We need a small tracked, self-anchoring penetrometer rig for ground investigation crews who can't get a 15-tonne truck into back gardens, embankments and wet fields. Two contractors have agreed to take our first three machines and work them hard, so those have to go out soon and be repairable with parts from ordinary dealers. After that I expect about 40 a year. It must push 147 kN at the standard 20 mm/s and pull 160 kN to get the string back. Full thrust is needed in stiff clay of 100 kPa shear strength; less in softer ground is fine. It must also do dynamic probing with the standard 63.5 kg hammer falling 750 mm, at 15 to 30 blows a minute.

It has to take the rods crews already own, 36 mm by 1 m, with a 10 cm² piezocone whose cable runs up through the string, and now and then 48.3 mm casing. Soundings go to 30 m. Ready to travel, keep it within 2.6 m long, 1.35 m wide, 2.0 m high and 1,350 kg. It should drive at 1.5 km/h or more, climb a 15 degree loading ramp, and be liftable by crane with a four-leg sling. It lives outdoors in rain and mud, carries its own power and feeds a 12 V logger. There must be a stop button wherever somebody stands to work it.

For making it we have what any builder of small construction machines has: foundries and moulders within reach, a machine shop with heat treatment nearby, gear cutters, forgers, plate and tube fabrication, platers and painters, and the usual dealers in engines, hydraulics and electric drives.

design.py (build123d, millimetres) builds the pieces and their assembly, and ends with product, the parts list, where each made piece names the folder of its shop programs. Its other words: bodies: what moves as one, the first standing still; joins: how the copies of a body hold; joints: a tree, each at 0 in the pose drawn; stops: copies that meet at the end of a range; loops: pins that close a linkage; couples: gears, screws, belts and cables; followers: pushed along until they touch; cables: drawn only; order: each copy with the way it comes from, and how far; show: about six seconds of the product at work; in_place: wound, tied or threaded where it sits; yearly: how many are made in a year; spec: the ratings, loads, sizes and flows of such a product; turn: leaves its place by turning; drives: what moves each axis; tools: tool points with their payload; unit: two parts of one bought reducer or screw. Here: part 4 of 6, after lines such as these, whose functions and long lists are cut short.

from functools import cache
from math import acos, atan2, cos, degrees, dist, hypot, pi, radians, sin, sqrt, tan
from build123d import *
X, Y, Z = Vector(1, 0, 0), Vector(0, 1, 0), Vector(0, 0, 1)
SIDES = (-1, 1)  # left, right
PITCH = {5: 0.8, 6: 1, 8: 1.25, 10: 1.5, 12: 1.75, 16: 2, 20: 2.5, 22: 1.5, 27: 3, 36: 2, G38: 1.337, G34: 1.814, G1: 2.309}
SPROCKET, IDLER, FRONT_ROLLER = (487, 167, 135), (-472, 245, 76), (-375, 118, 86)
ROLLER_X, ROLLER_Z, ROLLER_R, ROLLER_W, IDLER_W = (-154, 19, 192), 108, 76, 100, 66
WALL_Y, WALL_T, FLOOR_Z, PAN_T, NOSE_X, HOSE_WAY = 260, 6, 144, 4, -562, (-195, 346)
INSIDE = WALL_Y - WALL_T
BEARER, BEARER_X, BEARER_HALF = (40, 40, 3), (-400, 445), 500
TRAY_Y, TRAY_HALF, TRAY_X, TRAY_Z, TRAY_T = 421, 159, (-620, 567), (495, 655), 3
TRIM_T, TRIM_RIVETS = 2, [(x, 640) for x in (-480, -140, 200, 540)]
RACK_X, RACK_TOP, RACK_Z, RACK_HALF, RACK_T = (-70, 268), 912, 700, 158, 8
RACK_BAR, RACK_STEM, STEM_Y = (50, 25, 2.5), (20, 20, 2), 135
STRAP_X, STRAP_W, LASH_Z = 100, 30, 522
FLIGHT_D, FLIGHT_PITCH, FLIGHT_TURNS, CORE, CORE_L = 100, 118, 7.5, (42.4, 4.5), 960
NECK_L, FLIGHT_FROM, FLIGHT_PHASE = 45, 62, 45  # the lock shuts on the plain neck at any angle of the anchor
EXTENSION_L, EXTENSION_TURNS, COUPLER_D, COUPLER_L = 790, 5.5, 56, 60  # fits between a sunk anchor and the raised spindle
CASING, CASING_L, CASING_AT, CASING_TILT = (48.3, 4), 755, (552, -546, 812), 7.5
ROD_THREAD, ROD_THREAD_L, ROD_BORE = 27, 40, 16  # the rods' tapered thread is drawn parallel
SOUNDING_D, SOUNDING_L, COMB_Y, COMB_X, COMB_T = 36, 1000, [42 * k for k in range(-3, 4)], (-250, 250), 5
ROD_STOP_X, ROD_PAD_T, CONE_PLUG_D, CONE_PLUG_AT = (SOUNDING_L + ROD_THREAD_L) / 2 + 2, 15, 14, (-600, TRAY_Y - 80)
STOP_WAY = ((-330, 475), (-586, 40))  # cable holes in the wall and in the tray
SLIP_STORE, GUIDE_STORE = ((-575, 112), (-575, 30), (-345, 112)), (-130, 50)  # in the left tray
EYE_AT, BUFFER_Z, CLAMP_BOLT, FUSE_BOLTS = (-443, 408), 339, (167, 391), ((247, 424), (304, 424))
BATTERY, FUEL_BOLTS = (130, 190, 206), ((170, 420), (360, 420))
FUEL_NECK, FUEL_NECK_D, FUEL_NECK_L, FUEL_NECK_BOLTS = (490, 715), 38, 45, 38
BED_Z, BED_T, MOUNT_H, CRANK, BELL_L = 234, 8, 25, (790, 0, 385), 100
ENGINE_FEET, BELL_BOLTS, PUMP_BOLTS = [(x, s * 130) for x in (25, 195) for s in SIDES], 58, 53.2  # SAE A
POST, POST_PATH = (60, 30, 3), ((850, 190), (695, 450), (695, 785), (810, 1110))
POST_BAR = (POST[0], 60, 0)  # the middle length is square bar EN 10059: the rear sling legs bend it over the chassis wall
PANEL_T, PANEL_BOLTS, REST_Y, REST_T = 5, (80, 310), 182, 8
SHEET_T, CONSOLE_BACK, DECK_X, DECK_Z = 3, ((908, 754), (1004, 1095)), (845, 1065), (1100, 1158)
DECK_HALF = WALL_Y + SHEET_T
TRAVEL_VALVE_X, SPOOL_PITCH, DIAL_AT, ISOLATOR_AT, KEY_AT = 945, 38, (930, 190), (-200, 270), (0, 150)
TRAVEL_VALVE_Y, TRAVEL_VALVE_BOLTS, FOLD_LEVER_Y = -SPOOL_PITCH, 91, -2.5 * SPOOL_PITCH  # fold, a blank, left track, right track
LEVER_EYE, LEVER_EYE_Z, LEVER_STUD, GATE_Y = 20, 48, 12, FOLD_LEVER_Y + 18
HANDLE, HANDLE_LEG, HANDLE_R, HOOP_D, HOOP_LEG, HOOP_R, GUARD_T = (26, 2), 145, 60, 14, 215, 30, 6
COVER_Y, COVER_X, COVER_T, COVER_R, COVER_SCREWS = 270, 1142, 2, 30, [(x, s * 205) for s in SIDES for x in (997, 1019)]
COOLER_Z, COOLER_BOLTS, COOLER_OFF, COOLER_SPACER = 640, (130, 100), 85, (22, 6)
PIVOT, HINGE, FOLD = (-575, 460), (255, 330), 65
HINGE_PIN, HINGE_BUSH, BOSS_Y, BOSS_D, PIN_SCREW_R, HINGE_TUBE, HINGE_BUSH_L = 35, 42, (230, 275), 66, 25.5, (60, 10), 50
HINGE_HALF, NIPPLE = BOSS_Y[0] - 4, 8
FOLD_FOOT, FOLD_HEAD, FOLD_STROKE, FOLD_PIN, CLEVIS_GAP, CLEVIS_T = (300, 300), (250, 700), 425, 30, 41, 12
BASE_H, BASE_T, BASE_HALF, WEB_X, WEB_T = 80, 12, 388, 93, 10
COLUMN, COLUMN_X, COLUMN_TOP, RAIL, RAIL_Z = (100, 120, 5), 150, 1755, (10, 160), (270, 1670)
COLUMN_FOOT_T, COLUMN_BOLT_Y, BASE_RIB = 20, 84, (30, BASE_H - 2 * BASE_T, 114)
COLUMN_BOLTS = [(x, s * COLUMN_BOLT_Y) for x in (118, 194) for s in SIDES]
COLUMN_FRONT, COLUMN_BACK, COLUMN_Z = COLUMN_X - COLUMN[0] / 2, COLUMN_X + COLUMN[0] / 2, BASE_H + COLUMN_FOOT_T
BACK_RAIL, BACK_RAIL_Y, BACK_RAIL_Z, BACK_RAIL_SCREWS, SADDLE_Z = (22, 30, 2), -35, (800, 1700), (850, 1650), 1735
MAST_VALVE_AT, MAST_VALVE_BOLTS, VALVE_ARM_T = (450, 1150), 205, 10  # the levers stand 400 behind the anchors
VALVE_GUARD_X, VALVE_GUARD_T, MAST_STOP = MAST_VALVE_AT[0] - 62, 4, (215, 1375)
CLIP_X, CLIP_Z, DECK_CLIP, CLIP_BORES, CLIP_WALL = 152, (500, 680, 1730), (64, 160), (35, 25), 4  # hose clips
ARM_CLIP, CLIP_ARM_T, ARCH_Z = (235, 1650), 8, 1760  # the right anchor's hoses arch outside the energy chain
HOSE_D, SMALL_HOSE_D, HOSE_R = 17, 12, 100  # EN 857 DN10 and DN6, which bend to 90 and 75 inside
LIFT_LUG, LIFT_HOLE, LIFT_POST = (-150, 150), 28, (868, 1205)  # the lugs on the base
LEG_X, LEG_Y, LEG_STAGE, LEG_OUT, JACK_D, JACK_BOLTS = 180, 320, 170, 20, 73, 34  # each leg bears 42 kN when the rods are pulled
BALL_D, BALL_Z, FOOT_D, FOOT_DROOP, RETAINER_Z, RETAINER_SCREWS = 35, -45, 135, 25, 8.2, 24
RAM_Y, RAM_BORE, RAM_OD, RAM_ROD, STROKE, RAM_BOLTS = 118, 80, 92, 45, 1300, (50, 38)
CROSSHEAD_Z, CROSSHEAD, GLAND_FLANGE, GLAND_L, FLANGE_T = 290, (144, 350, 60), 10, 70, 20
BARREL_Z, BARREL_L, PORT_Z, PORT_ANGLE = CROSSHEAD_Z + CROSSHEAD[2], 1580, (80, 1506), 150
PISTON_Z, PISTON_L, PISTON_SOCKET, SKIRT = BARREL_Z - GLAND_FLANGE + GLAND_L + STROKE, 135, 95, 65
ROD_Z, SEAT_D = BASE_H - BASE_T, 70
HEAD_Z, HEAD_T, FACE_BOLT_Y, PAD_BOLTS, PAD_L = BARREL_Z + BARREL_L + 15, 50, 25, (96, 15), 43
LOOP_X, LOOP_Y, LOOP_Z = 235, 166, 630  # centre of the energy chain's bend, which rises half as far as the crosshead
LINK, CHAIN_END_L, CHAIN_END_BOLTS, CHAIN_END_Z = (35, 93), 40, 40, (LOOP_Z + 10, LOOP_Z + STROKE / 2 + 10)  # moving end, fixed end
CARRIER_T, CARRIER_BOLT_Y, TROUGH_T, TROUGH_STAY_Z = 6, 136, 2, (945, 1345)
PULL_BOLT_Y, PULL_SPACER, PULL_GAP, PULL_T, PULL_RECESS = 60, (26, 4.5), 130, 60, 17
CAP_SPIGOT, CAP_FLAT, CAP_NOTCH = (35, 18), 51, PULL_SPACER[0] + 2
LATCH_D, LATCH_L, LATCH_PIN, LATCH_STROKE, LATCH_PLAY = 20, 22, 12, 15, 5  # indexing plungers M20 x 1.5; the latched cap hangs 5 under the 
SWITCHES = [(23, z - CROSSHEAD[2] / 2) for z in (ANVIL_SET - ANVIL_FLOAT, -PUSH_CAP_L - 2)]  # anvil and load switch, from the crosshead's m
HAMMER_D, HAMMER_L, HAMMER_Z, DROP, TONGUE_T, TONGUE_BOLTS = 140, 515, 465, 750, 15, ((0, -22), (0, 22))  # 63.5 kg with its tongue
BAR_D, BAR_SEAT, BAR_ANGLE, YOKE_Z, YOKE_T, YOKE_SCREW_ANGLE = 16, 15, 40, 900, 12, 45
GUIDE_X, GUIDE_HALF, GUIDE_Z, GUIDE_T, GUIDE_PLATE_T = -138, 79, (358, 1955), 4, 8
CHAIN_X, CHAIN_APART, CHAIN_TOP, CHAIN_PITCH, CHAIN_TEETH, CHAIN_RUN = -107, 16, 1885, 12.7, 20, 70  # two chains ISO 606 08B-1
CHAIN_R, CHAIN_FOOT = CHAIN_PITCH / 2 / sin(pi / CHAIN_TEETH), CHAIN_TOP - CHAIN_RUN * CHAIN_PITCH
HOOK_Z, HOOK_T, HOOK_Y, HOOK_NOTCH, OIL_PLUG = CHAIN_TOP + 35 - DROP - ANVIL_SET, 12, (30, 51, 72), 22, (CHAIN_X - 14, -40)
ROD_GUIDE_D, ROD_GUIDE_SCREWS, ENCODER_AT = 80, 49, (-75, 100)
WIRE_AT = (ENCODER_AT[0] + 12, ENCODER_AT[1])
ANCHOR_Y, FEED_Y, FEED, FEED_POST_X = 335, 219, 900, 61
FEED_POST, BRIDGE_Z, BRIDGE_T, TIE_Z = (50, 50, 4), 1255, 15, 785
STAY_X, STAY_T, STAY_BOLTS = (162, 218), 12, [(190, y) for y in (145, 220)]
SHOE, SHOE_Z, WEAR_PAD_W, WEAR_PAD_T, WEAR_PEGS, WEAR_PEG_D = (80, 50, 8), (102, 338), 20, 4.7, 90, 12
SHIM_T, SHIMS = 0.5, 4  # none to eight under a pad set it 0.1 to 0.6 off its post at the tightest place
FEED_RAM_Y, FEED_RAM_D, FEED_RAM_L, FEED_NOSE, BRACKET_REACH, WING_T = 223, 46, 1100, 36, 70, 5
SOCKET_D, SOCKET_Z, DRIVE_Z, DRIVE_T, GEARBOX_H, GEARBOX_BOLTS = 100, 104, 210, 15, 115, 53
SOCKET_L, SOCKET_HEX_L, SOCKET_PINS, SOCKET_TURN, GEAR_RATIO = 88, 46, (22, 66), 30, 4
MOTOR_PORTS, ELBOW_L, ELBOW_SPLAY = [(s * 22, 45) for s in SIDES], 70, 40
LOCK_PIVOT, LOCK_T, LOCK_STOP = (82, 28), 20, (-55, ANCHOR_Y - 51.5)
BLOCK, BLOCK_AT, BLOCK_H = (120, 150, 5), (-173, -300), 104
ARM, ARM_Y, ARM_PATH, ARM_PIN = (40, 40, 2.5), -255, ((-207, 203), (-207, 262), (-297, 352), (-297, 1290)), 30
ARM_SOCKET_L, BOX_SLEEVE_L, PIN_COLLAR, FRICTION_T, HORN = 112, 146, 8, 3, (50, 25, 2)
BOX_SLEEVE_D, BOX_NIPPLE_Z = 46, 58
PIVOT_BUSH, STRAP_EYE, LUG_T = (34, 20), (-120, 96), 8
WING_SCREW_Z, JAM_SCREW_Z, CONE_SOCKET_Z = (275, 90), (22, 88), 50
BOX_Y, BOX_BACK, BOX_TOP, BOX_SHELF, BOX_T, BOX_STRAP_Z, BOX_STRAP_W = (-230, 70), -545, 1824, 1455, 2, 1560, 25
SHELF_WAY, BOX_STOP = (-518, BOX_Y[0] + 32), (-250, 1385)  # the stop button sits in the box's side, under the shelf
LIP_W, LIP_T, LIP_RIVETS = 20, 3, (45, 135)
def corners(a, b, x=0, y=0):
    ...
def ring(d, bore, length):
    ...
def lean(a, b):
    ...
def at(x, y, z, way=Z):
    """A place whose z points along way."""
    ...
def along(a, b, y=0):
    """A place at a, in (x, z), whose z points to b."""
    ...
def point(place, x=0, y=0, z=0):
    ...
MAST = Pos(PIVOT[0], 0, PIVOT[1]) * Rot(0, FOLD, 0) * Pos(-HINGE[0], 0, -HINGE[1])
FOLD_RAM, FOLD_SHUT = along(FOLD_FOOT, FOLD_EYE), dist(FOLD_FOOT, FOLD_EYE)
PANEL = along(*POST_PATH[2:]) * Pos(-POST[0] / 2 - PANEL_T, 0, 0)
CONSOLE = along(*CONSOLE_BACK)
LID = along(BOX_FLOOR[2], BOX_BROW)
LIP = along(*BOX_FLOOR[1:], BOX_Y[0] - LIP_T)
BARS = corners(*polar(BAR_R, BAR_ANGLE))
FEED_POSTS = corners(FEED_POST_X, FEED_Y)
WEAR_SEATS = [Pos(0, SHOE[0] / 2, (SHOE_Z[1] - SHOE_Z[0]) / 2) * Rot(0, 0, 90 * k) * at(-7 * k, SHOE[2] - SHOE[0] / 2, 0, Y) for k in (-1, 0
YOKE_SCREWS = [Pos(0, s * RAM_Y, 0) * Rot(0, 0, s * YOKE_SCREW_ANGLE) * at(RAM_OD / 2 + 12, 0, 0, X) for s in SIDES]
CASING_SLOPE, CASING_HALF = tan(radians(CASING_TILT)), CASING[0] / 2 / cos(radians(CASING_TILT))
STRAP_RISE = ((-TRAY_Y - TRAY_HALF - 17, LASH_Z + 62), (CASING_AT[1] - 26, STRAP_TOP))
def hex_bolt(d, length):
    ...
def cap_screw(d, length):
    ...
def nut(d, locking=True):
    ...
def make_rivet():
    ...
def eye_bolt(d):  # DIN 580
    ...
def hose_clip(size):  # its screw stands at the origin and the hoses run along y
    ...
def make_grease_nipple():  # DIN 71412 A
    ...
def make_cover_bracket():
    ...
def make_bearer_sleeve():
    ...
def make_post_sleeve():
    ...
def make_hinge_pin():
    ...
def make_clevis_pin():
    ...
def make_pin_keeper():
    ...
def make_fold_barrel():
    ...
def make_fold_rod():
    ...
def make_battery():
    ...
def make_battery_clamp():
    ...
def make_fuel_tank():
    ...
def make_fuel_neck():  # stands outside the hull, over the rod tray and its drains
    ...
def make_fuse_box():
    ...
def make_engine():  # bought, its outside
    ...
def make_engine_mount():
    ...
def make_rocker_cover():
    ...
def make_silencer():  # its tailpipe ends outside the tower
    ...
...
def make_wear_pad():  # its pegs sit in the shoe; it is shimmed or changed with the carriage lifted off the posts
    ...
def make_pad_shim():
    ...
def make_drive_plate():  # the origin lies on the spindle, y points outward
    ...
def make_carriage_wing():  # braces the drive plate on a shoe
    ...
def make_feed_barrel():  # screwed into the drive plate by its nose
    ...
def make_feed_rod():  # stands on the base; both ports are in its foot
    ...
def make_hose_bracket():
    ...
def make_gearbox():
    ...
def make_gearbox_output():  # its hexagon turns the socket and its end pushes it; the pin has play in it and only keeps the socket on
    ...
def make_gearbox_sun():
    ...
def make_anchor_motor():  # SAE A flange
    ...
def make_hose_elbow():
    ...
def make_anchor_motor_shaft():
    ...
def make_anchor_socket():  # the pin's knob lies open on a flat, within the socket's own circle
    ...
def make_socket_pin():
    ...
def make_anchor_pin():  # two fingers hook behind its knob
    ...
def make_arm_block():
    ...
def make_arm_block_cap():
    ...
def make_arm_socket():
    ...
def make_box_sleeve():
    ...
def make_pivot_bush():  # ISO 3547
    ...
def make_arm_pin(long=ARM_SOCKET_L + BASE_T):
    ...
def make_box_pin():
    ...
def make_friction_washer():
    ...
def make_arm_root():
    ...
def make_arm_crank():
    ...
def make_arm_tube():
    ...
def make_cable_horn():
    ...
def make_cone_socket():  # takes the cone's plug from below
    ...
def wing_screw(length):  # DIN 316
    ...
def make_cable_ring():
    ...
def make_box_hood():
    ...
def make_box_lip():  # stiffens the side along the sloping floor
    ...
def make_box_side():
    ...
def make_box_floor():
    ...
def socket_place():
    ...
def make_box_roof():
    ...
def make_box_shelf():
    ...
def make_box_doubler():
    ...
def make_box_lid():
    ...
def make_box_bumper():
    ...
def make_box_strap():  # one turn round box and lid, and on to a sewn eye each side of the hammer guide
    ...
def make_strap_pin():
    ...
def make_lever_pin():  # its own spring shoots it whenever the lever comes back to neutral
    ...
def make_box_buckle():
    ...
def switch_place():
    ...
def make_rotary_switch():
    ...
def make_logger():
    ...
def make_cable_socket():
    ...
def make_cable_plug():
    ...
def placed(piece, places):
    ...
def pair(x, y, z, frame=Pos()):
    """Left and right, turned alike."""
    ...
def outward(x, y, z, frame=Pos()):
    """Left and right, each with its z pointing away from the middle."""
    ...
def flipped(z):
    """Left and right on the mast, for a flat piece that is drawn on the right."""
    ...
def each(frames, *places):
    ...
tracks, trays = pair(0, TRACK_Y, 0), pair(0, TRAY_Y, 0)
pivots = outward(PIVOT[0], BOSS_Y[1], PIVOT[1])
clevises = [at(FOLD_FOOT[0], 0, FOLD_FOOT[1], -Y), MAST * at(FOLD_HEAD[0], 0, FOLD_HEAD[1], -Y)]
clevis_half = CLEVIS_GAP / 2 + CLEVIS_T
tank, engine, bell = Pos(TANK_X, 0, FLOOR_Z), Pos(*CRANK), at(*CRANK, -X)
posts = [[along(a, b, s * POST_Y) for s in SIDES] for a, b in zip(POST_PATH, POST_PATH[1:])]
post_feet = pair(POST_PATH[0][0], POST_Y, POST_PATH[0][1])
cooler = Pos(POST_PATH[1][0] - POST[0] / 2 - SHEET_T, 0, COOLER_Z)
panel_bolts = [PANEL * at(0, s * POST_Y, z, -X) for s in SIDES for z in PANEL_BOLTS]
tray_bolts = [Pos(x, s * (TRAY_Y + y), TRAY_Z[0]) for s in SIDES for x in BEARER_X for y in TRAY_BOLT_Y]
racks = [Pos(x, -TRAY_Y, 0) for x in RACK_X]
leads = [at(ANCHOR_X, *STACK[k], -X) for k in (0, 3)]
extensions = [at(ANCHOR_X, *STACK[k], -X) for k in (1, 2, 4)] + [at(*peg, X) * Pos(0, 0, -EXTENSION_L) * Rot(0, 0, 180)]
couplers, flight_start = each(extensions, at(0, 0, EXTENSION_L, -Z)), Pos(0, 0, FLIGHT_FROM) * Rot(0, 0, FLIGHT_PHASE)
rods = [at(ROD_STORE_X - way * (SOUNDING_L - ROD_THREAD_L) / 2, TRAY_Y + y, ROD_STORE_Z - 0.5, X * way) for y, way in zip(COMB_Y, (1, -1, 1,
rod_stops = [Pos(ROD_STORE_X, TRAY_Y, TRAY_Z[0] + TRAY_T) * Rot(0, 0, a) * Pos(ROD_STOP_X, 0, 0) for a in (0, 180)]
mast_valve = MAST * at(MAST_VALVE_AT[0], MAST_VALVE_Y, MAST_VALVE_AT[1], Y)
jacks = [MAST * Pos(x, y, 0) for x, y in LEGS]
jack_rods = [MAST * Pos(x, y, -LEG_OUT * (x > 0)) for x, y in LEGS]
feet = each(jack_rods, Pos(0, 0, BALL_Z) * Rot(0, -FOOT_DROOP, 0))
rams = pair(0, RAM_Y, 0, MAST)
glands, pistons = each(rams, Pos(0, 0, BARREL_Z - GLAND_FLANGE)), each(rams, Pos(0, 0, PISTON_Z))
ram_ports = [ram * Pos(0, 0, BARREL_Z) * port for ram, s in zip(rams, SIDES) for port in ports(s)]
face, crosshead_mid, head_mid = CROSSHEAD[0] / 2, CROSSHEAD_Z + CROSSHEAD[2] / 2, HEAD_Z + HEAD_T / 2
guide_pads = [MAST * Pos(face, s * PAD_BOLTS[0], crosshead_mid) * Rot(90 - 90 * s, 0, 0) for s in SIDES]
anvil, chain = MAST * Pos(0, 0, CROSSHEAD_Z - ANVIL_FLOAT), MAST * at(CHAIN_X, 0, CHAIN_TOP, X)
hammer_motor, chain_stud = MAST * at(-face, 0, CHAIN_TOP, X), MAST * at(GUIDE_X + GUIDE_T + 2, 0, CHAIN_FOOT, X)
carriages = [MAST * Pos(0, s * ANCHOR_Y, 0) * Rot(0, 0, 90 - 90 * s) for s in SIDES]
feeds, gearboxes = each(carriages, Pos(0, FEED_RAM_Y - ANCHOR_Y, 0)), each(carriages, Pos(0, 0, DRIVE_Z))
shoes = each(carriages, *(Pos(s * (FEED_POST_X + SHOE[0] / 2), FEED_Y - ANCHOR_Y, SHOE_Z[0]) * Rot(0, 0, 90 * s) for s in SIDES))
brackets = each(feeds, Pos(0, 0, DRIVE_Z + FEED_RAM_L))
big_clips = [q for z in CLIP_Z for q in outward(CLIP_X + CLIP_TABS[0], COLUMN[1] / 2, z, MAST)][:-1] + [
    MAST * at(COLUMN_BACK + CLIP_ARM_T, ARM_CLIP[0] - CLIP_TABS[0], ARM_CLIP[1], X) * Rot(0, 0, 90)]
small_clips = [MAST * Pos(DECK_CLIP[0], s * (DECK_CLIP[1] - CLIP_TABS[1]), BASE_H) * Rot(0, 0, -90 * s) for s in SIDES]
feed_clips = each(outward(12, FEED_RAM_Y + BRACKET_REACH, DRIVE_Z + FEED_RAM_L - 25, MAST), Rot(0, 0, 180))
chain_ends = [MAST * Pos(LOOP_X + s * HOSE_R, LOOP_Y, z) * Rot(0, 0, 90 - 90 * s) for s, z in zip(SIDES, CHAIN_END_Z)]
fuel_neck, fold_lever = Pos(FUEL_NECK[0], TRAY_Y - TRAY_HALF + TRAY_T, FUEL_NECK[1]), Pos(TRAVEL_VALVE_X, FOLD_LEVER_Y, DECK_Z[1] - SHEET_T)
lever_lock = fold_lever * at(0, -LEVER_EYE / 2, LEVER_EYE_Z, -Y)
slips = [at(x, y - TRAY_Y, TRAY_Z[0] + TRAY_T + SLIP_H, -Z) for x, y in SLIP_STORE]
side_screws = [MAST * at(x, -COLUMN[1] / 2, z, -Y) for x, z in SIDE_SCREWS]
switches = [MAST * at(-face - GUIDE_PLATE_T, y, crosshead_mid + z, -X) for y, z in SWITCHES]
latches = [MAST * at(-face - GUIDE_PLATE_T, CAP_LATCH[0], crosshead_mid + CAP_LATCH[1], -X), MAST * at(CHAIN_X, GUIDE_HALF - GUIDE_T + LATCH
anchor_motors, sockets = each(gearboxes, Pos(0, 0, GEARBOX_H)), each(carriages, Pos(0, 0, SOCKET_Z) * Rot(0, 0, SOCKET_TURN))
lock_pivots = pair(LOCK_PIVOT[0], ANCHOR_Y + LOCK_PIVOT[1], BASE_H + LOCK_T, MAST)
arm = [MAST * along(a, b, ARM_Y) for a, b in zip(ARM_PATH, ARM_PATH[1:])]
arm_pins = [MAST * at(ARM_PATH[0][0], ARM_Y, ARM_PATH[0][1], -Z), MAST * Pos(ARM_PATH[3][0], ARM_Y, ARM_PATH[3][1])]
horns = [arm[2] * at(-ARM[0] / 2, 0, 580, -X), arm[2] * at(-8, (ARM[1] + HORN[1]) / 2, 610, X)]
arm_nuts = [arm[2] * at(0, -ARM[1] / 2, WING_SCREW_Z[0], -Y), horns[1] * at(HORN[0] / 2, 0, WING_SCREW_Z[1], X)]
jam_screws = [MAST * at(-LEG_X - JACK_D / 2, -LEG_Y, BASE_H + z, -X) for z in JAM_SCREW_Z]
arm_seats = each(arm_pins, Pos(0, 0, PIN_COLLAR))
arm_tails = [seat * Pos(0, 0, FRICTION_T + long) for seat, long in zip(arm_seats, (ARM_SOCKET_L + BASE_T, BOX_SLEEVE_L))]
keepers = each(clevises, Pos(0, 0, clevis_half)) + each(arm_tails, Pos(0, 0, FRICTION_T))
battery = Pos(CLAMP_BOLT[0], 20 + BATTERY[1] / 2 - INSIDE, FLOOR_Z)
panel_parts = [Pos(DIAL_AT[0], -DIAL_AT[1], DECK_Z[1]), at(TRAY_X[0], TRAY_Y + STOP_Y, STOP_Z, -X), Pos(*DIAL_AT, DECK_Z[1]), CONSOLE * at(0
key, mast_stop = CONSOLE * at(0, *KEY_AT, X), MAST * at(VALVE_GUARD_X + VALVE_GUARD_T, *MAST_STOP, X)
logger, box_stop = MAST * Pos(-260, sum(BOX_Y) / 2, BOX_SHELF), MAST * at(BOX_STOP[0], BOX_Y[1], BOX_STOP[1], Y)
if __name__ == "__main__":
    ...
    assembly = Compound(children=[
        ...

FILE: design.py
        battery * make_battery(),  # Battery-1
        Pos(CLAMP_BOLT[0], -INSIDE, FLOOR_Z + BATTERY[2]) * make_battery_clamp(),  # Battery clamp-1
        at(CLAMP_BOLT[0], -WALL_Y, CLAMP_BOLT[1], -Y) * hex_bolt(12, 25),  # Battery bolt-1
        at(CLAMP_BOLT[0], SHEET_T - INSIDE, CLAMP_BOLT[1], Y) * nut(12),  # Battery nut-1
        Pos(0, -INSIDE, 0) * make_fuse_box(),  # Fuse box-1
        *placed(hex_bolt(6, 16), [at(x, -WALL_Y, z, -Y) for x, z in FUSE_BOLTS]),  # Fuse box bolt
        Pos(0, INSIDE, 0) * make_fuel_tank(),  # Fuel tank-1
        *placed(hex_bolt(8, 16), [at(x, WALL_Y, z, Y) for x, z in FUEL_BOLTS]),  # Fuel tank bolt
        *placed(make_engine_mount(), [Pos(CRANK[0] + x, y, BED_Z) for x, y in ENGINE_FEET]),  # Engine mount
        engine * make_engine(),  # Engine-1
        *placed(make_rocker_cover(), [engine * Rot(-s * 45, 0, 0) * Pos(105, 0, 215) for s in SIDES]),  # Rocker cover
        engine * make_silencer(),  # Silencer-1
        engine * make_silencer_shield(),  # Silencer shield-1
        *placed(hex_bolt(8, 20), [Pos(CRANK[0] + x, y, BED_Z + MOUNT_H + 10) for x, y in ENGINE_FEET]),  # Engine bolt
        bell * make_coupling(),  # Coupling-1
        bell * make_bell_housing(),  # Bell housing-1
        *placed(hex_bolt(8, 20), [bell * Pos(x, y, 10) for x, y in corners(BELL_BOLTS, BELL_BOLTS)]),  # Bell housing bolt
        bell * Pos(0, 0, BELL_L) * make_pump(),  # Pump-1
        *placed(cap_screw(10, 25), pair(0, PUMP_BOLTS, BELL_L + 12, bell)),  # Pump screw
        *placed(make_lower_post(), posts[0]),  # Lower post
        *placed(make_middle_post(), [along(*POST_PATH[1:3], s * (WALL_Y + POST_BAR[1] / 2)) for s in SIDES]),  # Middle post
        *placed(make_upper_post(), posts[2]),  # Upper post
        *placed(make_post_foot(), post_feet),  # Post foot
        *placed(make_post_gusset(), pair(0, WALL_Y + POST[1] + SHEET_T / 2, 0)),  # Post gusset
        cooler * make_bulkhead(),  # Bulkhead-1
        cooler * Pos(-COOLER_OFF, 0, 0) * make_oil_cooler(),  # Oil cooler-1
        *placed(make_cooler_spacer(), [cooler * at(0, y, z, -X) for y, z in corners(*COOLER_BOLTS)]),  # Cooler spacer
        *placed(hex_bolt(8, 100), [cooler * at(SHEET_T, y, z, X) for y, z in corners(*COOLER_BOLTS)]),  # Cooler bolt
        *placed(make_console_side(), pair(0, WALL_Y - SHEET_T / 2, 0)),  # Console side
        CONSOLE * make_console_back(),  # Console back-1
        Pos() * make_console_deck(),  # Console deck-1
        Pos(1034, 0, 1118) * Rot(0, -30, 0) * make_handle(),  # Handle-1
        *placed(make_guard_post(), pair(0, DECK_HALF + GUARD_T / 2, 0)),  # Guard post
        *placed(make_guard_bracket(), pair(0, DECK_HALF + GUARD_T / 2, 0)),  # Guard bracket
        Pos(808, 0, 1317) * Rot(0, 15, 0) * make_lever_guard(),  # Lever guard-1
        at(TRAVEL_VALVE_X, TRAVEL_VALVE_Y, DECK_Z[1] - SHEET_T, -Z) * make_travel_valve(),  # Travel valve-1
        *placed(hex_bolt(8, 16), pair(0, TRAVEL_VALVE_BOLTS, DECK_Z[1], Pos(TRAVEL_VALVE_X, TRAVEL_VALVE_Y))),  # Travel valve bolt
        *placed(make_travel_lever(), [Pos(TRAVEL_VALVE_X, y, DECK_Z[1] - SHEET_T) for y in spools(2)]),  # Travel lever
        fold_lever * make_fold_lever(),  # Fold lever-1
        Pos(TRAVEL_VALVE_X, GATE_Y, DECK_Z[1] - SHEET_T) * make_lever_gate(),  # Lever gate-1
        lever_lock * make_lever_lock(),  # Lever lock-1
        lever_lock * make_lever_pin(),  # Lever pin-1
        panel_parts[2] * make_gauge(),  # Pressure gauge-1
        *placed(make_stop_button(), [*panel_parts[:2], mast_stop, box_stop]),  # Emergency stop button
        *placed(make_panel_nut(), each(panel_parts, at(0, 0, -SHEET_T, -Z)) + each([MAST * socket_place(), MAST * switch_place()], at(0, 0, -BOX_T, -Z))
                + [key * at(0, 0, -SHEET_T, -Z), mast_stop * at(0, 0, -VALVE_GUARD_T, -Z), box_stop * at(0, 0, -BOX_T, -Z)]),  # Panel nut
        panel_parts[3] * make_isolator(),  # Battery isolator-1
        panel_parts[3] * make_isolator_tag(),  # Isolator tag-1
        key * make_rotary_switch(),  # Key switch-1
        PANEL * make_rest_panel(),  # Rest panel-1
        *placed(make_rest_cheek(), pair(0, REST_Y, 0)),  # Rest cheek
        MAST * at(COLUMN_BACK + 30, REST_T / 2 - REST_Y, SADDLE_Z, Y) * make_rest_saddle(),  # Rest saddle-1
        MAST * at(COLUMN_BACK, 0, SADDLE_Z, X) * make_rest_pad(),  # Rest pad-1
        *placed(hex_bolt(8, 80), panel_bolts),  # Rest bolt
        *placed(nut(8), each(panel_bolts, at(0, 0, -PANEL_T - POST[0], -Z))),  # Rest nut
        *placed(make_post_sleeve(), each(panel_bolts, at(0, 0, -PANEL_T, -Z))),  # Post sleeve
        PANEL * make_unloader_valve(),  # Unloader valve-1
        *placed(hex_bolt(8, 16), [PANEL * at(PANEL_T, s * 90, 130, X) for s in SIDES]),  # Unloader bolt
        Pos() * make_engine_cover(),  # Engine cover-1
        Pos() * make_cover_top(),  # Cover top-1

        *placed(make_cover_bracket(), pair(0, COVER_SCREWS[2][1], 0)),  # Cover bracket
        *placed(hex_bolt(8, 16), [at(x, y, BED_Z - BED_T, -Z) for x, y in COVER_SCREWS]),  # Cover bolt
        *placed(make_tray(), trays),  # Tray
        *placed(make_tray_end(), pair(TRAY_X[1] - TRAY_T, TRAY_Y, 0)),  # Tray end
        *placed(make_tray_nose(), pair(TRAY_X[0], TRAY_Y, 0)),  # Tray nose
        *placed(make_tray_trim(), pair(0, TRAY_Y + TRAY_HALF + TRIM_T / 2, 0)),  # Tray trim
        *placed(make_rivet(), [at(x, s * (TRAY_Y + TRAY_HALF + TRIM_T), z, Y * s) for s in SIDES for x, z in TRIM_RIVETS]),  # Trim rivet
        *placed(hex_bolt(8, 55), each(tray_bolts, Pos(0, 0, TRAY_T))),  # Tray bolt
        *placed(nut(8), each(tray_bolts, at(0, 0, -BEARER[1], -Z))),  # Tray nut
        *placed(make_bearer_sleeve(), each(tray_bolts, at(0, 0, 0, -Z))),  # Bearer sleeve
        *placed(make_rack_stem(), each(racks, *pair(0, STEM_Y, TRAY_Z[0] + TRAY_T))),  # Rack stem
        *placed(make_rack_bar(), each(racks, at(0, -RACK_HALF, RACK_Z - RACK_T - RACK_BAR[1] / 2, Y))),  # Rack bar
        *placed(make_rack_cap(), each(racks, *outward(0, RACK_HALF, RACK_Z - RACK_T - RACK_BAR[1] / 2))),  # Rack cap
        *placed(make_rack_cradle(), each(racks, Pos(0, 0, RACK_Z - RACK_T))),  # Rack cradle
        *placed(make_casing_ledge(), [Pos(x, CASING_AT[1], CASING_AT[2] + (CASING_AT[0] - x) * CASING_SLOPE - CASING_HALF) for x in RACK_X]),  # Casing ledge
        *placed(make_anchor_head(), leads + extensions),  # Anchor head
        *placed(make_anchor_core(), each(leads, Pos(0, 0, NECK_L))),  # Anchor core
        *placed(flight(FLIGHT_TURNS), each(leads, flight_start)),  # Anchor flight
        *placed(make_anchor_tip(), each(leads, Pos(0, 0, CORE_L))),  # Anchor tip
        *placed(make_extension_core(), each(extensions, Pos(0, 0, NECK_L))),  # Extension core
        *placed(flight(EXTENSION_TURNS), each(extensions, flight_start)),  # Extension flight
        *placed(make_anchor_coupler(), couplers),  # Anchor coupler
        *placed(make_coupler_pin(), each(couplers, at(0, -COUPLER_D / 2, SOCKET_PINS[0], Y))),  # Coupler pin
        couplers[3] * make_anchor_peg(),  # Anchor peg-1
        Pos(*CASING_AT) * Rot(0, CASING_TILT - 90, 0) * make_casing_tube(),  # Casing tube-1
        Pos(*CASING_AT) * Rot(0, CASING_TILT - 90, 0) * Rot(0, 0, 90) * make_casing_adaptor(),  # Casing adaptor-1
        at(STRAP_X, -TRAY_Y - TRAY_HALF, LASH_Z, -Y) * eye_bolt(8),  # Lashing eye-1
        at(STRAP_X, TRAY_HALF - TRAY_Y - TRAY_T - 2, LASH_Z, -Y) * hex_bolt(8, 16),  # Strap bolt-1
        *placed(nut(8), [at(STRAP_X, y - TRAY_Y, LASH_Z, Y) for y in (TRAY_T - TRAY_HALF, TRAY_HALF)]),  # Strap nut
        Pos(STRAP_X, STRAP_RISE[0][0] - 1, LASH_Z) * make_strap_hook(),  # Strap hook-1
        Pos(STRAP_X, 0, 0) * make_load_strap(),  # Load strap-1
        Pos(STRAP_X, *STRAP_RISE[0]) * Rot(-lean(*STRAP_RISE), 0, 0) * Pos(0, -2, 195) * make_strap_ratchet(),  # Strap ratchet-1
        *placed(make_rod_comb(), [Pos(x, TRAY_Y, TRAY_Z[0] + TRAY_T) for x in COMB_X]),  # Rod comb
        *placed(make_rod_stop(), each(rod_stops, Pos(ROD_PAD_T, 0, 0))),  # Rod stop
        *placed(make_rod_stop_pad(), rod_stops),  # Rod stop pad
        Pos(0, TRAY_Y - TRAY_HALF + TRAY_T, TRAY_Z[1]) * make_rod_fence(),  # Rod fence-1
        fuel_neck * make_fuel_neck(),  # Fuel neck-1
        *placed(hex_bolt(8, 20), [fuel_neck * at(s * FUEL_NECK_BOLTS, SHEET_T, 0, Y) for s in SIDES]),  # Fuel neck bolt
        *placed(nut(8), [fuel_neck * at(s * FUEL_NECK_BOLTS, -TRAY_T, 0, -Y) for s in SIDES]),  # Fuel neck nut
        *placed(make_sounding_rod(), rods[1:]),  # Sounding rod
        rods[0] * make_piezocone(),  # Piezocone-1
        at(*CONE_PLUG_AT, TRAY_Z[0] + TRAY_T + CONE_PLUG_D / 2, -Y) * make_cone_plug(),  # Cone plug-1
        *placed(make_rod_slip(), slips[:2]),  # Rod slip
        slips[2] * make_casing_slip(),  # Casing slip-1
        at(GUIDE_STORE[0], GUIDE_STORE[1] - TRAY_Y, TRAY_Z[0] + TRAY_T + 10, -Z) * make_casing_guide(),  # Casing guide-1
        at(STOP_WAY[0][0], INSIDE, STOP_WAY[0][1], Y) * grommet(WALL_T),  # Wall grommet-1
        Pos(STOP_WAY[1][0], TRAY_Y + STOP_WAY[1][1], TRAY_Z[0]) * grommet(TRAY_T),  # Tray grommet-1
        at(NOSE_X + PAN_T, *HOSE_WAY, -X) * grommet(PAN_T, 56, 50),  # Nose grommet-1
        MAST * Pos(*SHELF_WAY, BOX_SHELF - BOX_T) * grommet(BOX_T, 30, 26),  # Shelf grommet-1
        FOLD_RAM * make_fold_barrel(),  # Fold cylinder-1
        FOLD_RAM * Pos(0, 0, FOLD_SHUT) * make_fold_rod(),  # Fold rod-1
        *placed(make_clevis_pin(), each(clevises, Pos(0, 0, -clevis_half))),  # Clevis pin
        *placed(make_pin_keeper(), keepers),  # Pin keeper
        *placed(ring(29, 13, 3), each(keepers[2:], Pos(0, 0, 6))),  # Pivot spring washer
        *placed(hex_bolt(12, 25), each(keepers[:2], Pos(0, 0, 6)) + each(keepers[2:], Pos(0, 0, 9))),  # Keeper bolt
        *placed(make_hinge_pin(), pivots),  # Hinge pin
        *placed(cap_screw(6, 20), each(pivots, *pair(0, PIN_SCREW_R, 8))),  # Hinge pin screw
        *placed(make_grease_nipple(), [*each(pivots, Pos(0, 0, 8)), arm_seats[1] * at(-BOX_SLEEVE_D / 2, 0, FRICTION_T + BOX_NIPPLE_Z, -X)]),  # Grease nipple
        MAST * make_base_sole(),  # Base sole-1
        MAST * Pos(0, 0, ROD_Z) * make_base_deck(),  # Base deck-1
        *placed(make_base_web(), [MAST * Pos(s * WEB_X, 0, BASE_T) for s in SIDES]),  # Base web
        *placed(make_lifting_lug(), pair(*LIFT_LUG, BASE_H / 2, MAST)),  # Lifting lug
        *placed(make_base_rib(), [MAST * at(WEB_X + WEB_T / 2, s * COLUMN_BOLT_Y, BASE_H / 2, X) for s in SIDES]),  # Base rib
        *placed(make_leg_rib(), each(pair(0, LEG_Y - JACK_BOLTS - 11, BASE_T, MAST), *(Rot(0, 0, a) for a in (180, 0)))),  # Leg rib
        *placed(make_base_end(), outward(0, BASE_HALF, BASE_H / 2, MAST)),  # Base end
        *placed(make_ram_seat(), each(rams, Pos(0, 0, BASE_T))),  # Ram seat
        *placed(make_seat_gusset(), each(rams, *(Pos(0, 0, BASE_T) * Rot(0, 0, a) for a in (180, 0)))),  # Seat gusset
        *placed(make_feed_post(), [MAST * Pos(x, y, BASE_T) for x, y in FEED_POSTS]),  # Feed post
        *placed(make_post_cap(), [MAST * Pos(x, y, BRIDGE_Z) for x, y in FEED_POSTS]),  # Post cap
        *placed(make_post_tie(), each(carriages, Pos(0, FEED_Y - FEED_POST[1] / 2 - ANCHOR_Y, TIE_Z))),  # Post tie
        *placed(make_post_stay(), flipped(BRIDGE_Z - STAY_T / 2)),  # Post stay
        *placed(make_post_bridge(), flipped(BRIDGE_Z + BRIDGE_T / 2)),  # Post bridge
        *placed(hex_bolt(16, 30), [MAST * Pos(x, s * y, BRIDGE_Z + BRIDGE_T) for s in SIDES for x, y in STAY_BOLTS + FEED_POSTS[2:]]),  # Bridge bolt
        MAST * Pos(*BLOCK_AT, BASE_H) * make_arm_block(),  # Arm block-1
        MAST * Pos(*BLOCK_AT, BASE_H + BLOCK_H) * make_arm_block_cap(),  # Arm block cap-1
        MAST * Pos(ARM_PATH[0][0], ARM_Y, BASE_H) * make_arm_socket(),  # Arm socket-1
        MAST * at(-LEG_X, -LEG_Y - JACK_D / 2 - 20, BASE_H + BLOCK_H / 2, -Y) * hex_bolt(12, 20),  # Steady bolt-1
        MAST * at(-LEG_X, BLOCK_AT[1] - BLOCK[1] / 2 + BLOCK[2], BASE_H + BLOCK_H / 2, Y) * nut(12, False),  # Steady nut-1
        jam_screws[0] * Pos(0, 0, 25) * hex_bolt(8, 25),  # Short jam screw-1
        jam_screws[1] * Pos(0, 0, 45) * hex_bolt(8, 45),  # Long jam screw-1
        *placed(nut(8, False), [MAST * at(BLOCK_AT[0] - BLOCK[0] / 2, -LEG_Y, BASE_H + z, -X) for z in JAM_SCREW_Z]),  # Jam nut
        MAST * Pos(0, 0, BASE_H) * make_rod_guide(),  # Rod guide-1
        *placed(cap_screw(8, 20), pair(0, ROD_GUIDE_SCREWS, BASE_H + 10, MAST)),  # Rod guide screw
        *placed(cap_screw(8, 20), pair(*LOCK_STOP, BASE_H, MAST)),  # Lock stop screw
        *placed(make_anchor_lock(), [MAST * Pos(0, s * ANCHOR_Y, BASE_H + LOCK_T / 2) * Rot(90 - 90 * s, 0, 0) for s in SIDES]),  # Anchor lock
        *placed(ring(24, 13, 2.5), lock_pivots),  # Lock washer
        *placed(hex_bolt(12, 35), each(lock_pivots, Pos(0, 0, 2.5))),  # Lock bolt
        MAST * Pos(*ENCODER_AT, BASE_H) * make_depth_encoder(),  # Depth encoder-1
        *placed(cap_screw(6, 16), pair(0, 40, 6, MAST * Pos(*ENCODER_AT, BASE_H))),  # Encoder screw
        MAST * Pos(COLUMN_X, 0, BASE_H) * make_column_foot(),  # Column foot-1
        MAST * Pos(COLUMN_X, 0, COLUMN_Z) * make_column(),  # Column-1
        *placed(hex_bolt(16, 60), [MAST * Pos(x, y, COLUMN_Z) for x, y in COLUMN_BOLTS]),  # Column bolt
        MAST * Pos(COLUMN_X, 0, COLUMN_TOP) * make_column_plug(),  # Column plug-1
        MAST * Pos(COLUMN_BACK, 0, ARM_CLIP[1]) * make_clip_arm(),  # Clip arm-1
        MAST * Pos(LOOP_X + HOSE_R, LOOP_Y, 0) * make_hose_trough(),  # Hose trough-1
        *placed(make_trough_stay(), [MAST * Pos(LOOP_X + HOSE_R + LINK[0] / 2 + TROUGH_T, 0, z) for z in TROUGH_STAY_Z[::-1]]),  # Trough stay
        MAST * make_hose_carrier(),  # Hose carrier-1
        *placed(hex_bolt(8, 20), [MAST * at(face + CARRIER_T, CARRIER_BOLT_Y, crosshead_mid + s * PAD_BOLTS[1], X) for s in SIDES]),  # Carrier bolt
        *placed(make_chain_end(), chain_ends),  # Energy chain end
        *placed(hex_bolt(6, 16), [end * at(LINK[0] / 2 + t, s * CHAIN_END_BOLTS, CHAIN_END_L / 2, X) for end, t in zip(chain_ends, (CARRIER_T, TROUGH_T)) for s in SIDES]),  # Chain end bolt
        *placed(nut(8, False), side_screws),  # Side nut
        side_screws[0] * Pos(0, 0, 6.8) * hex_bolt(8, 12),  # Side bolt-1
        side_screws[1] * Pos(0, 0, 6.8) * Rot(0, 0, 90) * wing_screw(12),  # Side wing screw-1
        *placed(hose_clip(0), big_clips + feed_clips),  # Large hose clip
        *placed(hose_clip(1), small_clips),  # Small hose clip
        *placed(cap_screw(6, 10), each(big_clips + small_clips + feed_clips, Pos(0, 0, CLIP_WALL))),  # Clip screw
        *placed(make_guide_rail(), pair(COLUMN_FRONT - RAIL[0] / 2, RAIL[1] / 2 - 20, RAIL_Z[0], MAST)),  # Guide rail
        *placed(make_hinge_lug(), outward(HINGE[0], COLUMN[1] / 2, HINGE[1], MAST)),  # Hinge lug
        MAST * at(HINGE[0], -HINGE_HALF, HINGE[1], Y) * make_hinge_tube(),  # Hinge tube-1
        *placed(make_hinge_bush(), outward(HINGE[0], HINGE_HALF, HINGE[1], MAST)),  # Hinge bush
        *placed(make_mast_clevis(), each(clevises[1:], Pos(0, 0, CLEVIS_GAP / 2), Pos(0, 0, -clevis_half))),  # Mast clevis
        MAST * Pos(COLUMN_BACK + BACK_RAIL[0] / 2, BACK_RAIL_Y, BACK_RAIL_Z[0]) * make_back_rail(),  # Back rail-1
        *placed(cap_screw(5, 8), [MAST * at(COLUMN_BACK + BACK_RAIL[2], BACK_RAIL_Y, z, X) for z in BACK_RAIL_SCREWS]),  # Back rail screw
        mast_valve * make_mast_valve(),  # Mast valve-1
        *placed(make_lever(), [mast_valve * Pos(0, y, 80) for y in spools(10)]),  # Mast lever
        *placed(cap_screw(8, 70), pair(0, MAST_VALVE_BOLTS, 60, mast_valve)),  # Mast valve screw
        *placed(make_valve_arm(), pair(0, MAST_VALVE_BOLTS, 0, mast_valve)),  # Valve arm
        MAST * Pos(VALVE_GUARD_X, 0, 0) * make_valve_guard(),  # Valve guard-1
        *placed(make_jack_barrel(), jacks),  # Jack cylinder
        *placed(make_jack_stage(), jacks),  # Jack stage
        *placed(make_jack_rod(), jack_rods),  # Jack rod
        *placed(hex_bolt(8, 20), each(jacks, *(at(s * JACK_BOLTS, s * JACK_BOLTS, -10, -Z) for s in SIDES))),  # Jack bolt
        *placed(make_foot(), feet),  # Foot
        *placed(make_ball_retainer(), each(feet, Pos(0, 0, RETAINER_Z))),  # Ball retainer
        *placed(cap_screw(5, 10), each(feet, *pair(0, RETAINER_SCREWS, RETAINER_Z + 3))),  # Retainer screw
        *placed(make_ram_rod(), each(rams, Pos(0, 0, ROD_Z))),  # Ram rod
        *placed(cap_screw(20, 80), each(rams, at(0, 0, BASE_T + 10, -Z))),  # Ram rod screw
        *placed(make_ram_piston(), pistons),  # Ram piston
        *placed(cap_screw(20, 50), each(pistons, Pos(0, 0, PISTON_L - 22))),  # Piston screw
        *placed(make_guide_ring(), each(pistons, Pos(0, 0, SKIRT + 12))),  # Guide ring
        *placed(make_piston_seal(), each(pistons, Pos(0, 0, SKIRT + 40))),  # Piston seal
        *placed(o_ring(44, 3), each(pistons, Pos(0, 0, 12))),  # Piston bore seal
        *placed(make_ram_gland(), glands),  # Ram gland
        *placed(make_rod_wiper(), glands),  # Rod wiper
        *placed(make_rod_seal(), each(glands, Pos(0, 0, 22))),  # Rod seal
        *placed(o_ring(74, 4), each(glands, Pos(0, 0, 52.6))),  # Gland seal
        *placed(make_backup_ring(), each(glands, Pos(0, 0, 48.5))),  # Backup ring
        rams[0] * Pos(0, 0, BARREL_Z) * make_left_barrel(),  # Left barrel-1
        rams[1] * Pos(0, 0, BARREL_Z) * make_right_barrel(),  # Right barrel-1
        *placed(make_barrel_flange(), each(rams, Pos(0, 0, BARREL_Z))),  # Barrel flange
        *placed(make_ram_cap(), each(rams, Pos(0, 0, BARREL_Z + BARREL_L))),  # Ram cap
        *placed(make_port_boss(), ram_ports),  # Port boss
        *placed(make_port_adaptor(), each(ram_ports, Pos(0, 0, 14))),  # Port adaptor
        MAST * Pos(0, 0, CROSSHEAD_Z) * make_crosshead(),  # Crosshead-1
        MAST * at(*WIRE_AT, CROSSHEAD_Z, -Z) * Rot(0, 0, 90) * eye_bolt(6),  # Wire eye-1
        *placed(cap_screw(12, 80), each(rams, *(at(x, y, CROSSHEAD_Z, -Z) for x, y in corners(*RAM_BOLTS)))),  # Barrel screw
        *placed(make_guide_pad(), guide_pads),  # Guide pad
        *placed(make_pad_plate(), each(guide_pads, Pos(PAD_L, 0, 0))),  # Pad plate
        *placed(hex_bolt(8, 60), [MAST * at(face + PAD_L + 5, y, z, X) for y, z in corners(*PAD_BOLTS, 0, crosshead_mid)]),  # Guide pad bolt
        MAST * Pos(0, 0, HEAD_Z) * make_head_block(),  # Head block-1
        *placed(hex_bolt(16, 80), each(rams, Pos(0, 0, HEAD_Z + HEAD_T))),  # Head bolt
        MAST * Pos(face, 0, head_mid) * make_holding_valve(),  # Holding valve-1
        *placed(cap_screw(10, 70), [MAST * at(face + 55, s * FACE_BOLT_Y, head_mid, X) for s in SIDES]),  # Holding valve screw
        MAST * Pos(0, 0, BARREL_Z) * make_anvil_bush(),  # Anvil bush-1
        MAST * Pos(0, 0, BARREL_Z) * make_anvil_buffer(),  # Anvil buffer-1
        anvil * make_anvil(),  # Anvil-1
        anvil * make_push_cap(),  # Push cap-1
        anvil * at(0, 0, CAP_SPIGOT[1] - 10, -Z) * cap_screw(16, 35),  # Push cap screw-1
        MAST * Pos(0, 0, CROSSHEAD_Z - PULL_GAP - PULL_T) * make_pull_clamp(),  # Pull clamp-1
        *placed(make_pull_spacer(), pair(0, PULL_BOLT_Y, CROSSHEAD_Z - PULL_GAP, MAST)),  # Pull spacer
        *placed(cap_screw(16, 200), [MAST * at(0, s * PULL_BOLT_Y, CROSSHEAD_Z - PULL_GAP - PULL_T + PULL_RECESS, -Z) for s in SIDES]),  # Pull screw
        *placed(make_hammer_bar(), [MAST * Pos(x, y, BARREL_Z - BAR_SEAT) for x, y in BARS]),  # Hammer bar
        MAST * Pos(0, 0, YOKE_Z) * make_bar_yoke(),  # Bar yoke-1
        *placed(make_set_screw(), each([MAST * Pos(0, 0, YOKE_Z)], *YOKE_SCREWS)),  # Yoke screw
        MAST * Pos(0, 0, HAMMER_Z) * make_hammer(),  # Hammer-1
        MAST * Pos(0, 0, HAMMER_Z + HAMMER_L) * make_hammer_tongue(),  # Hammer tongue-1
        MAST * Pos(0, 0, HAMMER_Z + HAMMER_L) * make_hammer_hook(),  # Hammer hook-1
        *placed(hex_bolt(12, 35), [MAST * Pos(x, y, HAMMER_Z + HAMMER_L + TONGUE_T) for x, y in TONGUE_BOLTS]),  # Tongue bolt
        MAST * make_hammer_guide(),  # Hammer guide-1
        MAST * Pos(-face, 0, crosshead_mid) * make_guide_foot(),  # Guide foot-1
        MAST * Pos(-face, 0, CHAIN_TOP) * make_guide_head(),  # Guide head-1
        MAST * Pos(0, 0, GUIDE_Z[1]) * make_guide_cap(),  # Guide cap-1
        MAST * Pos(*OIL_PLUG, GUIDE_Z[1]) * cap_screw(8, 12),  # Oiling screw-1
        switches[0] * make_anvil_switch(),  # Anvil switch-1
        switches[1] * make_load_switch(),  # Load switch-1
        *placed(make_panel_nut(12, 17), each(switches, at(0, 0, -GUIDE_PLATE_T, -Z))),  # Switch nut
        latches[0] * at(0, 0, -GUIDE_PLATE_T, -Z) * make_thin_latch_nut(),  # Thin latch nut-1
        latches[1] * at(0, 0, 0, -Z) * nut(LATCH_D, False),  # Latch nut-1
        *placed(make_latch_body(), latches),  # Latch body
        *placed(make_latch_pin(), latches),  # Latch pin
        *placed(cap_screw(10, 25), [MAST * at(-face - GUIDE_PLATE_T, s * FACE_BOLT_Y, z, -X) for z in (crosshead_mid, head_mid) for s in SIDES]),  # Guide screw
        hammer_motor * make_hammer_motor(),  # Hammer motor-1
        hammer_motor * make_hammer_shaft(),  # Hammer motor shaft-1
        *placed(cap_screw(8, 20), [hammer_motor * Pos(s * 40, 0, 12) for s in SIDES]),  # Hammer motor screw
        chain * make_chain_wheel(),  # Chain wheel-1
        chain * at(-20, 0, 0, -X) * make_set_screw(),  # Set screw-1
        *placed(make_chain_idler(), [MAST * at(CHAIN_X, 0, CHAIN_FOOT, X * s) for s in SIDES]),  # Chain idler
        chain_stud * make_chain_stud(),  # Chain stud-1
        chain_stud * make_chain_spacer(),  # Chain spacer-1
        *placed(ring(20, 10.5, 2), [chain_stud * Pos(0, 0, z) for z in (-2, -GUIDE_T - 4)]),  # Chain stud washer
        chain_stud * at(0, 0, -GUIDE_T - 4, -Z) * hex_bolt(10, 25),  # Chain stud bolt-1
        *placed(make_chain(), [chain * Pos(0, 0, s * CHAIN_APART) for s in SIDES]),  # Lift chain
        MAST * at(CHAIN_X, CHAIN_R, HOOK_Z - 7, X) * make_chain_dog(),  # Chain dog-1
        *placed(make_feed_shoe(), shoes),  # Feed shoe
        *placed(make_wear_pad(), each(each(shoes, *WEAR_SEATS), Pos(0, 0, SHIMS * SHIM_T))),  # Wear pad
        *placed(make_pad_shim(), each(each(shoes, *WEAR_SEATS), *(Pos(0, 0, k * SHIM_T) for k in reversed(range(SHIMS))))),  # Pad shim
        *placed(make_drive_plate(), gearboxes),  # Drive plate
        *placed(make_carriage_wing(), each(carriages, *(Pos(0, 0, (SHOE_Z[0] + DRIVE_Z - DRIVE_T) / 2) * Rot(0, a, 0) for a in (0, 180)))),  # Carriage wing
        *placed(make_feed_barrel(), each(feeds, Pos(0, 0, DRIVE_Z))),  # Feed cylinder
        *placed(make_feed_rod(), each(feeds, Pos(0, 0, BASE_H))),  # Feed rod
        *placed(make_hose_bracket(), brackets),  # Hose bracket
        *placed(hex_bolt(8, 16), each(brackets, *pair(0, 12, WING_T))),  # Bracket bolt
        *placed(make_gearbox(), gearboxes),  # Gearbox
        *placed(make_gearbox_output(), each(gearboxes, Rot(0, 0, SOCKET_TURN))),  # Gearbox output
        *placed(make_gearbox_sun(), gearboxes),  # Gearbox sun

        *placed(cap_screw(10, 30), each(gearboxes, *(at(x, y, -DRIVE_T, -Z) for x, y in corners(GEARBOX_BOLTS, GEARBOX_BOLTS)))),  # Gearbox screw
        *placed(make_anchor_motor(), anchor_motors),  # Anchor motor
        *placed(make_anchor_motor_shaft(), anchor_motors),  # Anchor motor shaft
        *placed(make_hose_elbow(), each(anchor_motors, *(at(x, 44, z, Y) for x, z in MOTOR_PORTS))),  # Hose elbow
        *placed(cap_screw(12, 30), each(anchor_motors, *(Pos(s * PUMP_BOLTS, 0, 14) for s in SIDES))),  # Anchor motor screw
        *placed(make_anchor_socket(), sockets),  # Anchor socket
        *placed(make_socket_pin(), each(sockets, at(0, 0, SOCKET_PINS[1], Y))),  # Socket pin
        *placed(make_anchor_pin(), each(sockets, at(0, -COUPLER_D / 2, SOCKET_PINS[0], Y))),  # Anchor pin
        arm[0] * make_arm_root(),  # Arm root-1
        arm[1] * make_arm_crank(),  # Arm crank-1
        arm[2] * make_arm_tube(),  # Arm tube-1
        arm_pins[0] * make_arm_pin(),  # Arm pin-1
        arm_pins[1] * make_box_pin(),  # Box pin-1
        *placed(make_friction_washer(), [q for ends in zip(arm_seats, arm_tails) for q in ends]),  # Friction washer
        *placed(make_pivot_bush(), [end * Pos(0, 0, z) for end, long in ((MAST * Pos(ARM_PATH[0][0], ARM_Y, BASE_H), ARM_SOCKET_L), (arm_seats[1] * Pos(0, 0, FRICTION_T), BOX_SLEEVE_L))
                                    for z in (0, long - PIVOT_BUSH[1])]),  # Pivot bush
        *placed(make_cable_horn(), horns),  # Cable horn
        *placed(nut(8, False), arm_nuts),  # Arm nut
        horns[1] * at(HORN[0] / 2, 0, CONE_SOCKET_Z, X) * make_cone_socket(),  # Cone socket-1
        horns[1] * at(-HORN[0] / 2, 0, CONE_SOCKET_Z, -X) * make_panel_nut(16, 20),  # Cone socket nut-1
        *placed(wing_screw(40), [seat * Pos(0, 0, out) * Rot(0, 0, turn) for seat, out, turn in zip(arm_nuts, (8, 34), (60, 0))]),  # Wing screw
        arm[2] * at(-ARM[0] / 2 - 25, 0, 745, Y) * make_cable_ring(),  # Cable ring-1
        arm_seats[1] * Pos(0, 0, FRICTION_T) * make_box_sleeve(),  # Box sleeve-1
        MAST * make_box_hood(),  # Box hood-1
        MAST * Pos(0, BOX_Y[1], 0) * make_box_side(),  # Box side-1
        MAST * make_box_floor(),  # Box floor-1
        MAST * Pos(0, 0, BOX_TOP - BOX_T) * make_box_roof(),  # Box roof-1
        MAST * Pos(0, 0, BOX_SHELF - BOX_T) * make_box_shelf(),  # Box shelf-1
        MAST * Pos(0, BOX_Y[0], 0) * make_box_doubler(),  # Box doubler-1
        MAST * LIP * make_box_lip(),  # Box lip-1
        *placed(make_rivet(), [MAST * LIP * at(-LIP_W / 2 - 2, 0, z, -Y) for z in LIP_RIVETS]),  # Box rivet
        MAST * LID * make_box_lid(),  # Box lid-1
        *placed(make_box_bumper(), pair(0, 45, 0, MAST)),  # Box bumper
        MAST * Pos(0, 0, BOX_STRAP_Z) * make_box_strap(),  # Box strap-1
        MAST * Pos(BOX_BACK + 22, BOX_Y[0] - 2, BOX_STRAP_Z + BOX_STRAP_W / 2) * make_box_buckle(),  # Box buckle-1
        *placed(make_strap_lug(), each(flipped(BOX_STRAP_Z - 1 - LUG_T / 2), Pos(*STRAP_EYE, 0))),  # Strap lug
        *placed(make_strap_pin(), pair(*STRAP_EYE, BOX_STRAP_Z + BOX_STRAP_W, MAST)),  # Strap pin
        logger * make_logger(),  # Logger-1
        *placed(hex_bolt(6, 16), [logger * at(0, s * 110, -BOX_T, -Z) for s in SIDES]),  # Logger bolt
        MAST * socket_place() * make_cable_socket(),  # Cable socket-1
        MAST * socket_place() * Pos(20, 0, 62) * make_cable_plug(),  # Cable plug-1
        MAST * switch_place() * make_rotary_switch(),  # Logger switch-1
    ])


def of(batch, names):
    """The copies of one batch: of(1, "Foot, Bolt*2") is Foot-2, Bolt-3 and Bolt-4."""
    counted = [(name.strip().partition("*")) for name in names.split(",")]
    return [f"{name}-{batch * int(count or 1) + k + 1}" for name, _, count in counted for k in range(int(count or 1))]


def first(names):
    return of(0, names)


def made(material, finish, names):
    return {name: {"folder": name.lower().replace(" ", "_"), "material": material, "finish": finish} for name in names.split(", ")}


def standard(size, names):
    return {name: {"bought": size} for name in names.split(", ")}


def unit(title, *parts):
    """A bought unit; each part is (name, finish, material, grams, its threads...)."""
    return {name: {"bought": title, "finish": finish, "material": material, "grams": grams, **({"threads": sum(threads, [])} if threads else {})}
            for name, finish, material, grams, *threads in parts}


def threads(d, start, end, places=((0, 0),), axis="z", male=False, pitch=None):
    spot = {"x": lambda a, b, c: [c, a, b], "y": lambda a, b, c: [a, c, b], "z": lambda a, b, c: [a, b, c]}[axis]
    return [{"male": male, "d": d, "pitch": pitch or PITCH[d], "from": spot(*q, start), "to": spot(*q, end)} for q in places]


def joined(how, copies):
    """The first copy to each of the others."""
    return [[copies[0], other, how] for other in copies[1:]]


def put(copies, way=Z, travel=300):
    return {"put": copies, "from": way, "travel": travel}


def one_by_one(copies, way=Z, travel=300):
    return [put([copy], way, travel) for copy in copies]


def built(name, steps, way=Z, travel=300, path=None):
    """A group that is built aside and then put on."""
    return [{"group": name, "steps": steps}, {"put": ["@" + name], "path": path} if path else put(["@" + name], way, travel)]


def way_of(place, way=Z):
    return point(place, *way) - point(place)


def mast(x, y, z):
    return point(MAST, x, y, z)


def joint(name, kind, on, spot, axis, span=None, **more):
    return {"name": name, "type": kind, "on": on, "moves": more.pop("moves", name), "at": spot, "axis": axis, **({"range": span} if span else {}), **more}


S235, S355, STEEL, IRON, ALLOY, SHEET_ALLOY = "mild steel S235", "structural steel S355", "steel C45", "cast iron", "aluminium 6061-T6", "aluminium 5052-H32"
TOUGH = "alloy steel 42CrMo4"  # bought quenched and tempered
GREY, SLATE, BLACK, GREEN, YELLOW, BLUE, RUST = (f"#{c} paint" for c in ("707876", "2a333a", "1b1d20", "5fd41e", "e0b11c", "1c5da6", "85786a"))
ZINC, RED, GOLD, RUBBER = "zinc steel", "#c22a30 plastic", "brass", "black rubber"
HANDS = list(zip((0, 1), SIDES, ("left", "right")))
DROOP = MAST * Rot(0, -FOOT_DROOP, 0)
ROD_PIN, ROD_BOX = threads(ROD_THREAD, 0, -ROD_THREAD_L, male=True), threads(ROD_THREAD, SOUNDING_L, SOUNDING_L - ROD_THREAD_L - 2)
BARRELS = ("Left barrel-1", "Right barrel-1")
WHEEL_NAMES = ("idler", "front roller", "roller 1", "roller 2", "roller 3")
WHEEL_SPOTS = [IDLER[:2], FRONT_ROLLER[:2], *((x, ROLLER_Z) for x in ROLLER_X)]
ARM_PIVOTS = [mast(x, ARM_Y, z) for x, z in ARM_PATH[::3]]
SWITCH_LEADS = [(-91, y + 22, CROSSHEAD_Z + CROSSHEAD[2] / 2 + z) for y, z in SWITCHES]


def beam_halves(k):
    """The inner half first."""
    return of(k, "Beam left half, Beam right half")[::SIDES[k]]


def track_wheels(k):
    return of(k, "Idler, Front roller, Roller*3")


def track_axles(k):
    return of(k, "Idler axle, Roller axle*4")


def wheel_steps(k, i):
    inner, outer = of(5 * k + i, "Bearing inner ring*2"), of(5 * k + i, "Bearing outer ring*2")
    spacers = of(4 * k + i - 1, "Roller spacer*2") if i else of(k, "Idler spacer*2")
    return [put([track_wheels(k)[i]]), put([inner[0], outer[0]], -Y, 40), put([track_axles(k)[i]], Y, 130), put([inner[1], outer[1]], Y, 40),
            *(put([spacer], Y * s, 20) for spacer, s in zip(spacers, SIDES))]


def axle_steps(k, i):
    return [put([copy], Y * s, 35) for name in ("Axle washer*2", "Axle bolt*2") for copy, s in zip(of(5 * k + i, name), SIDES)]
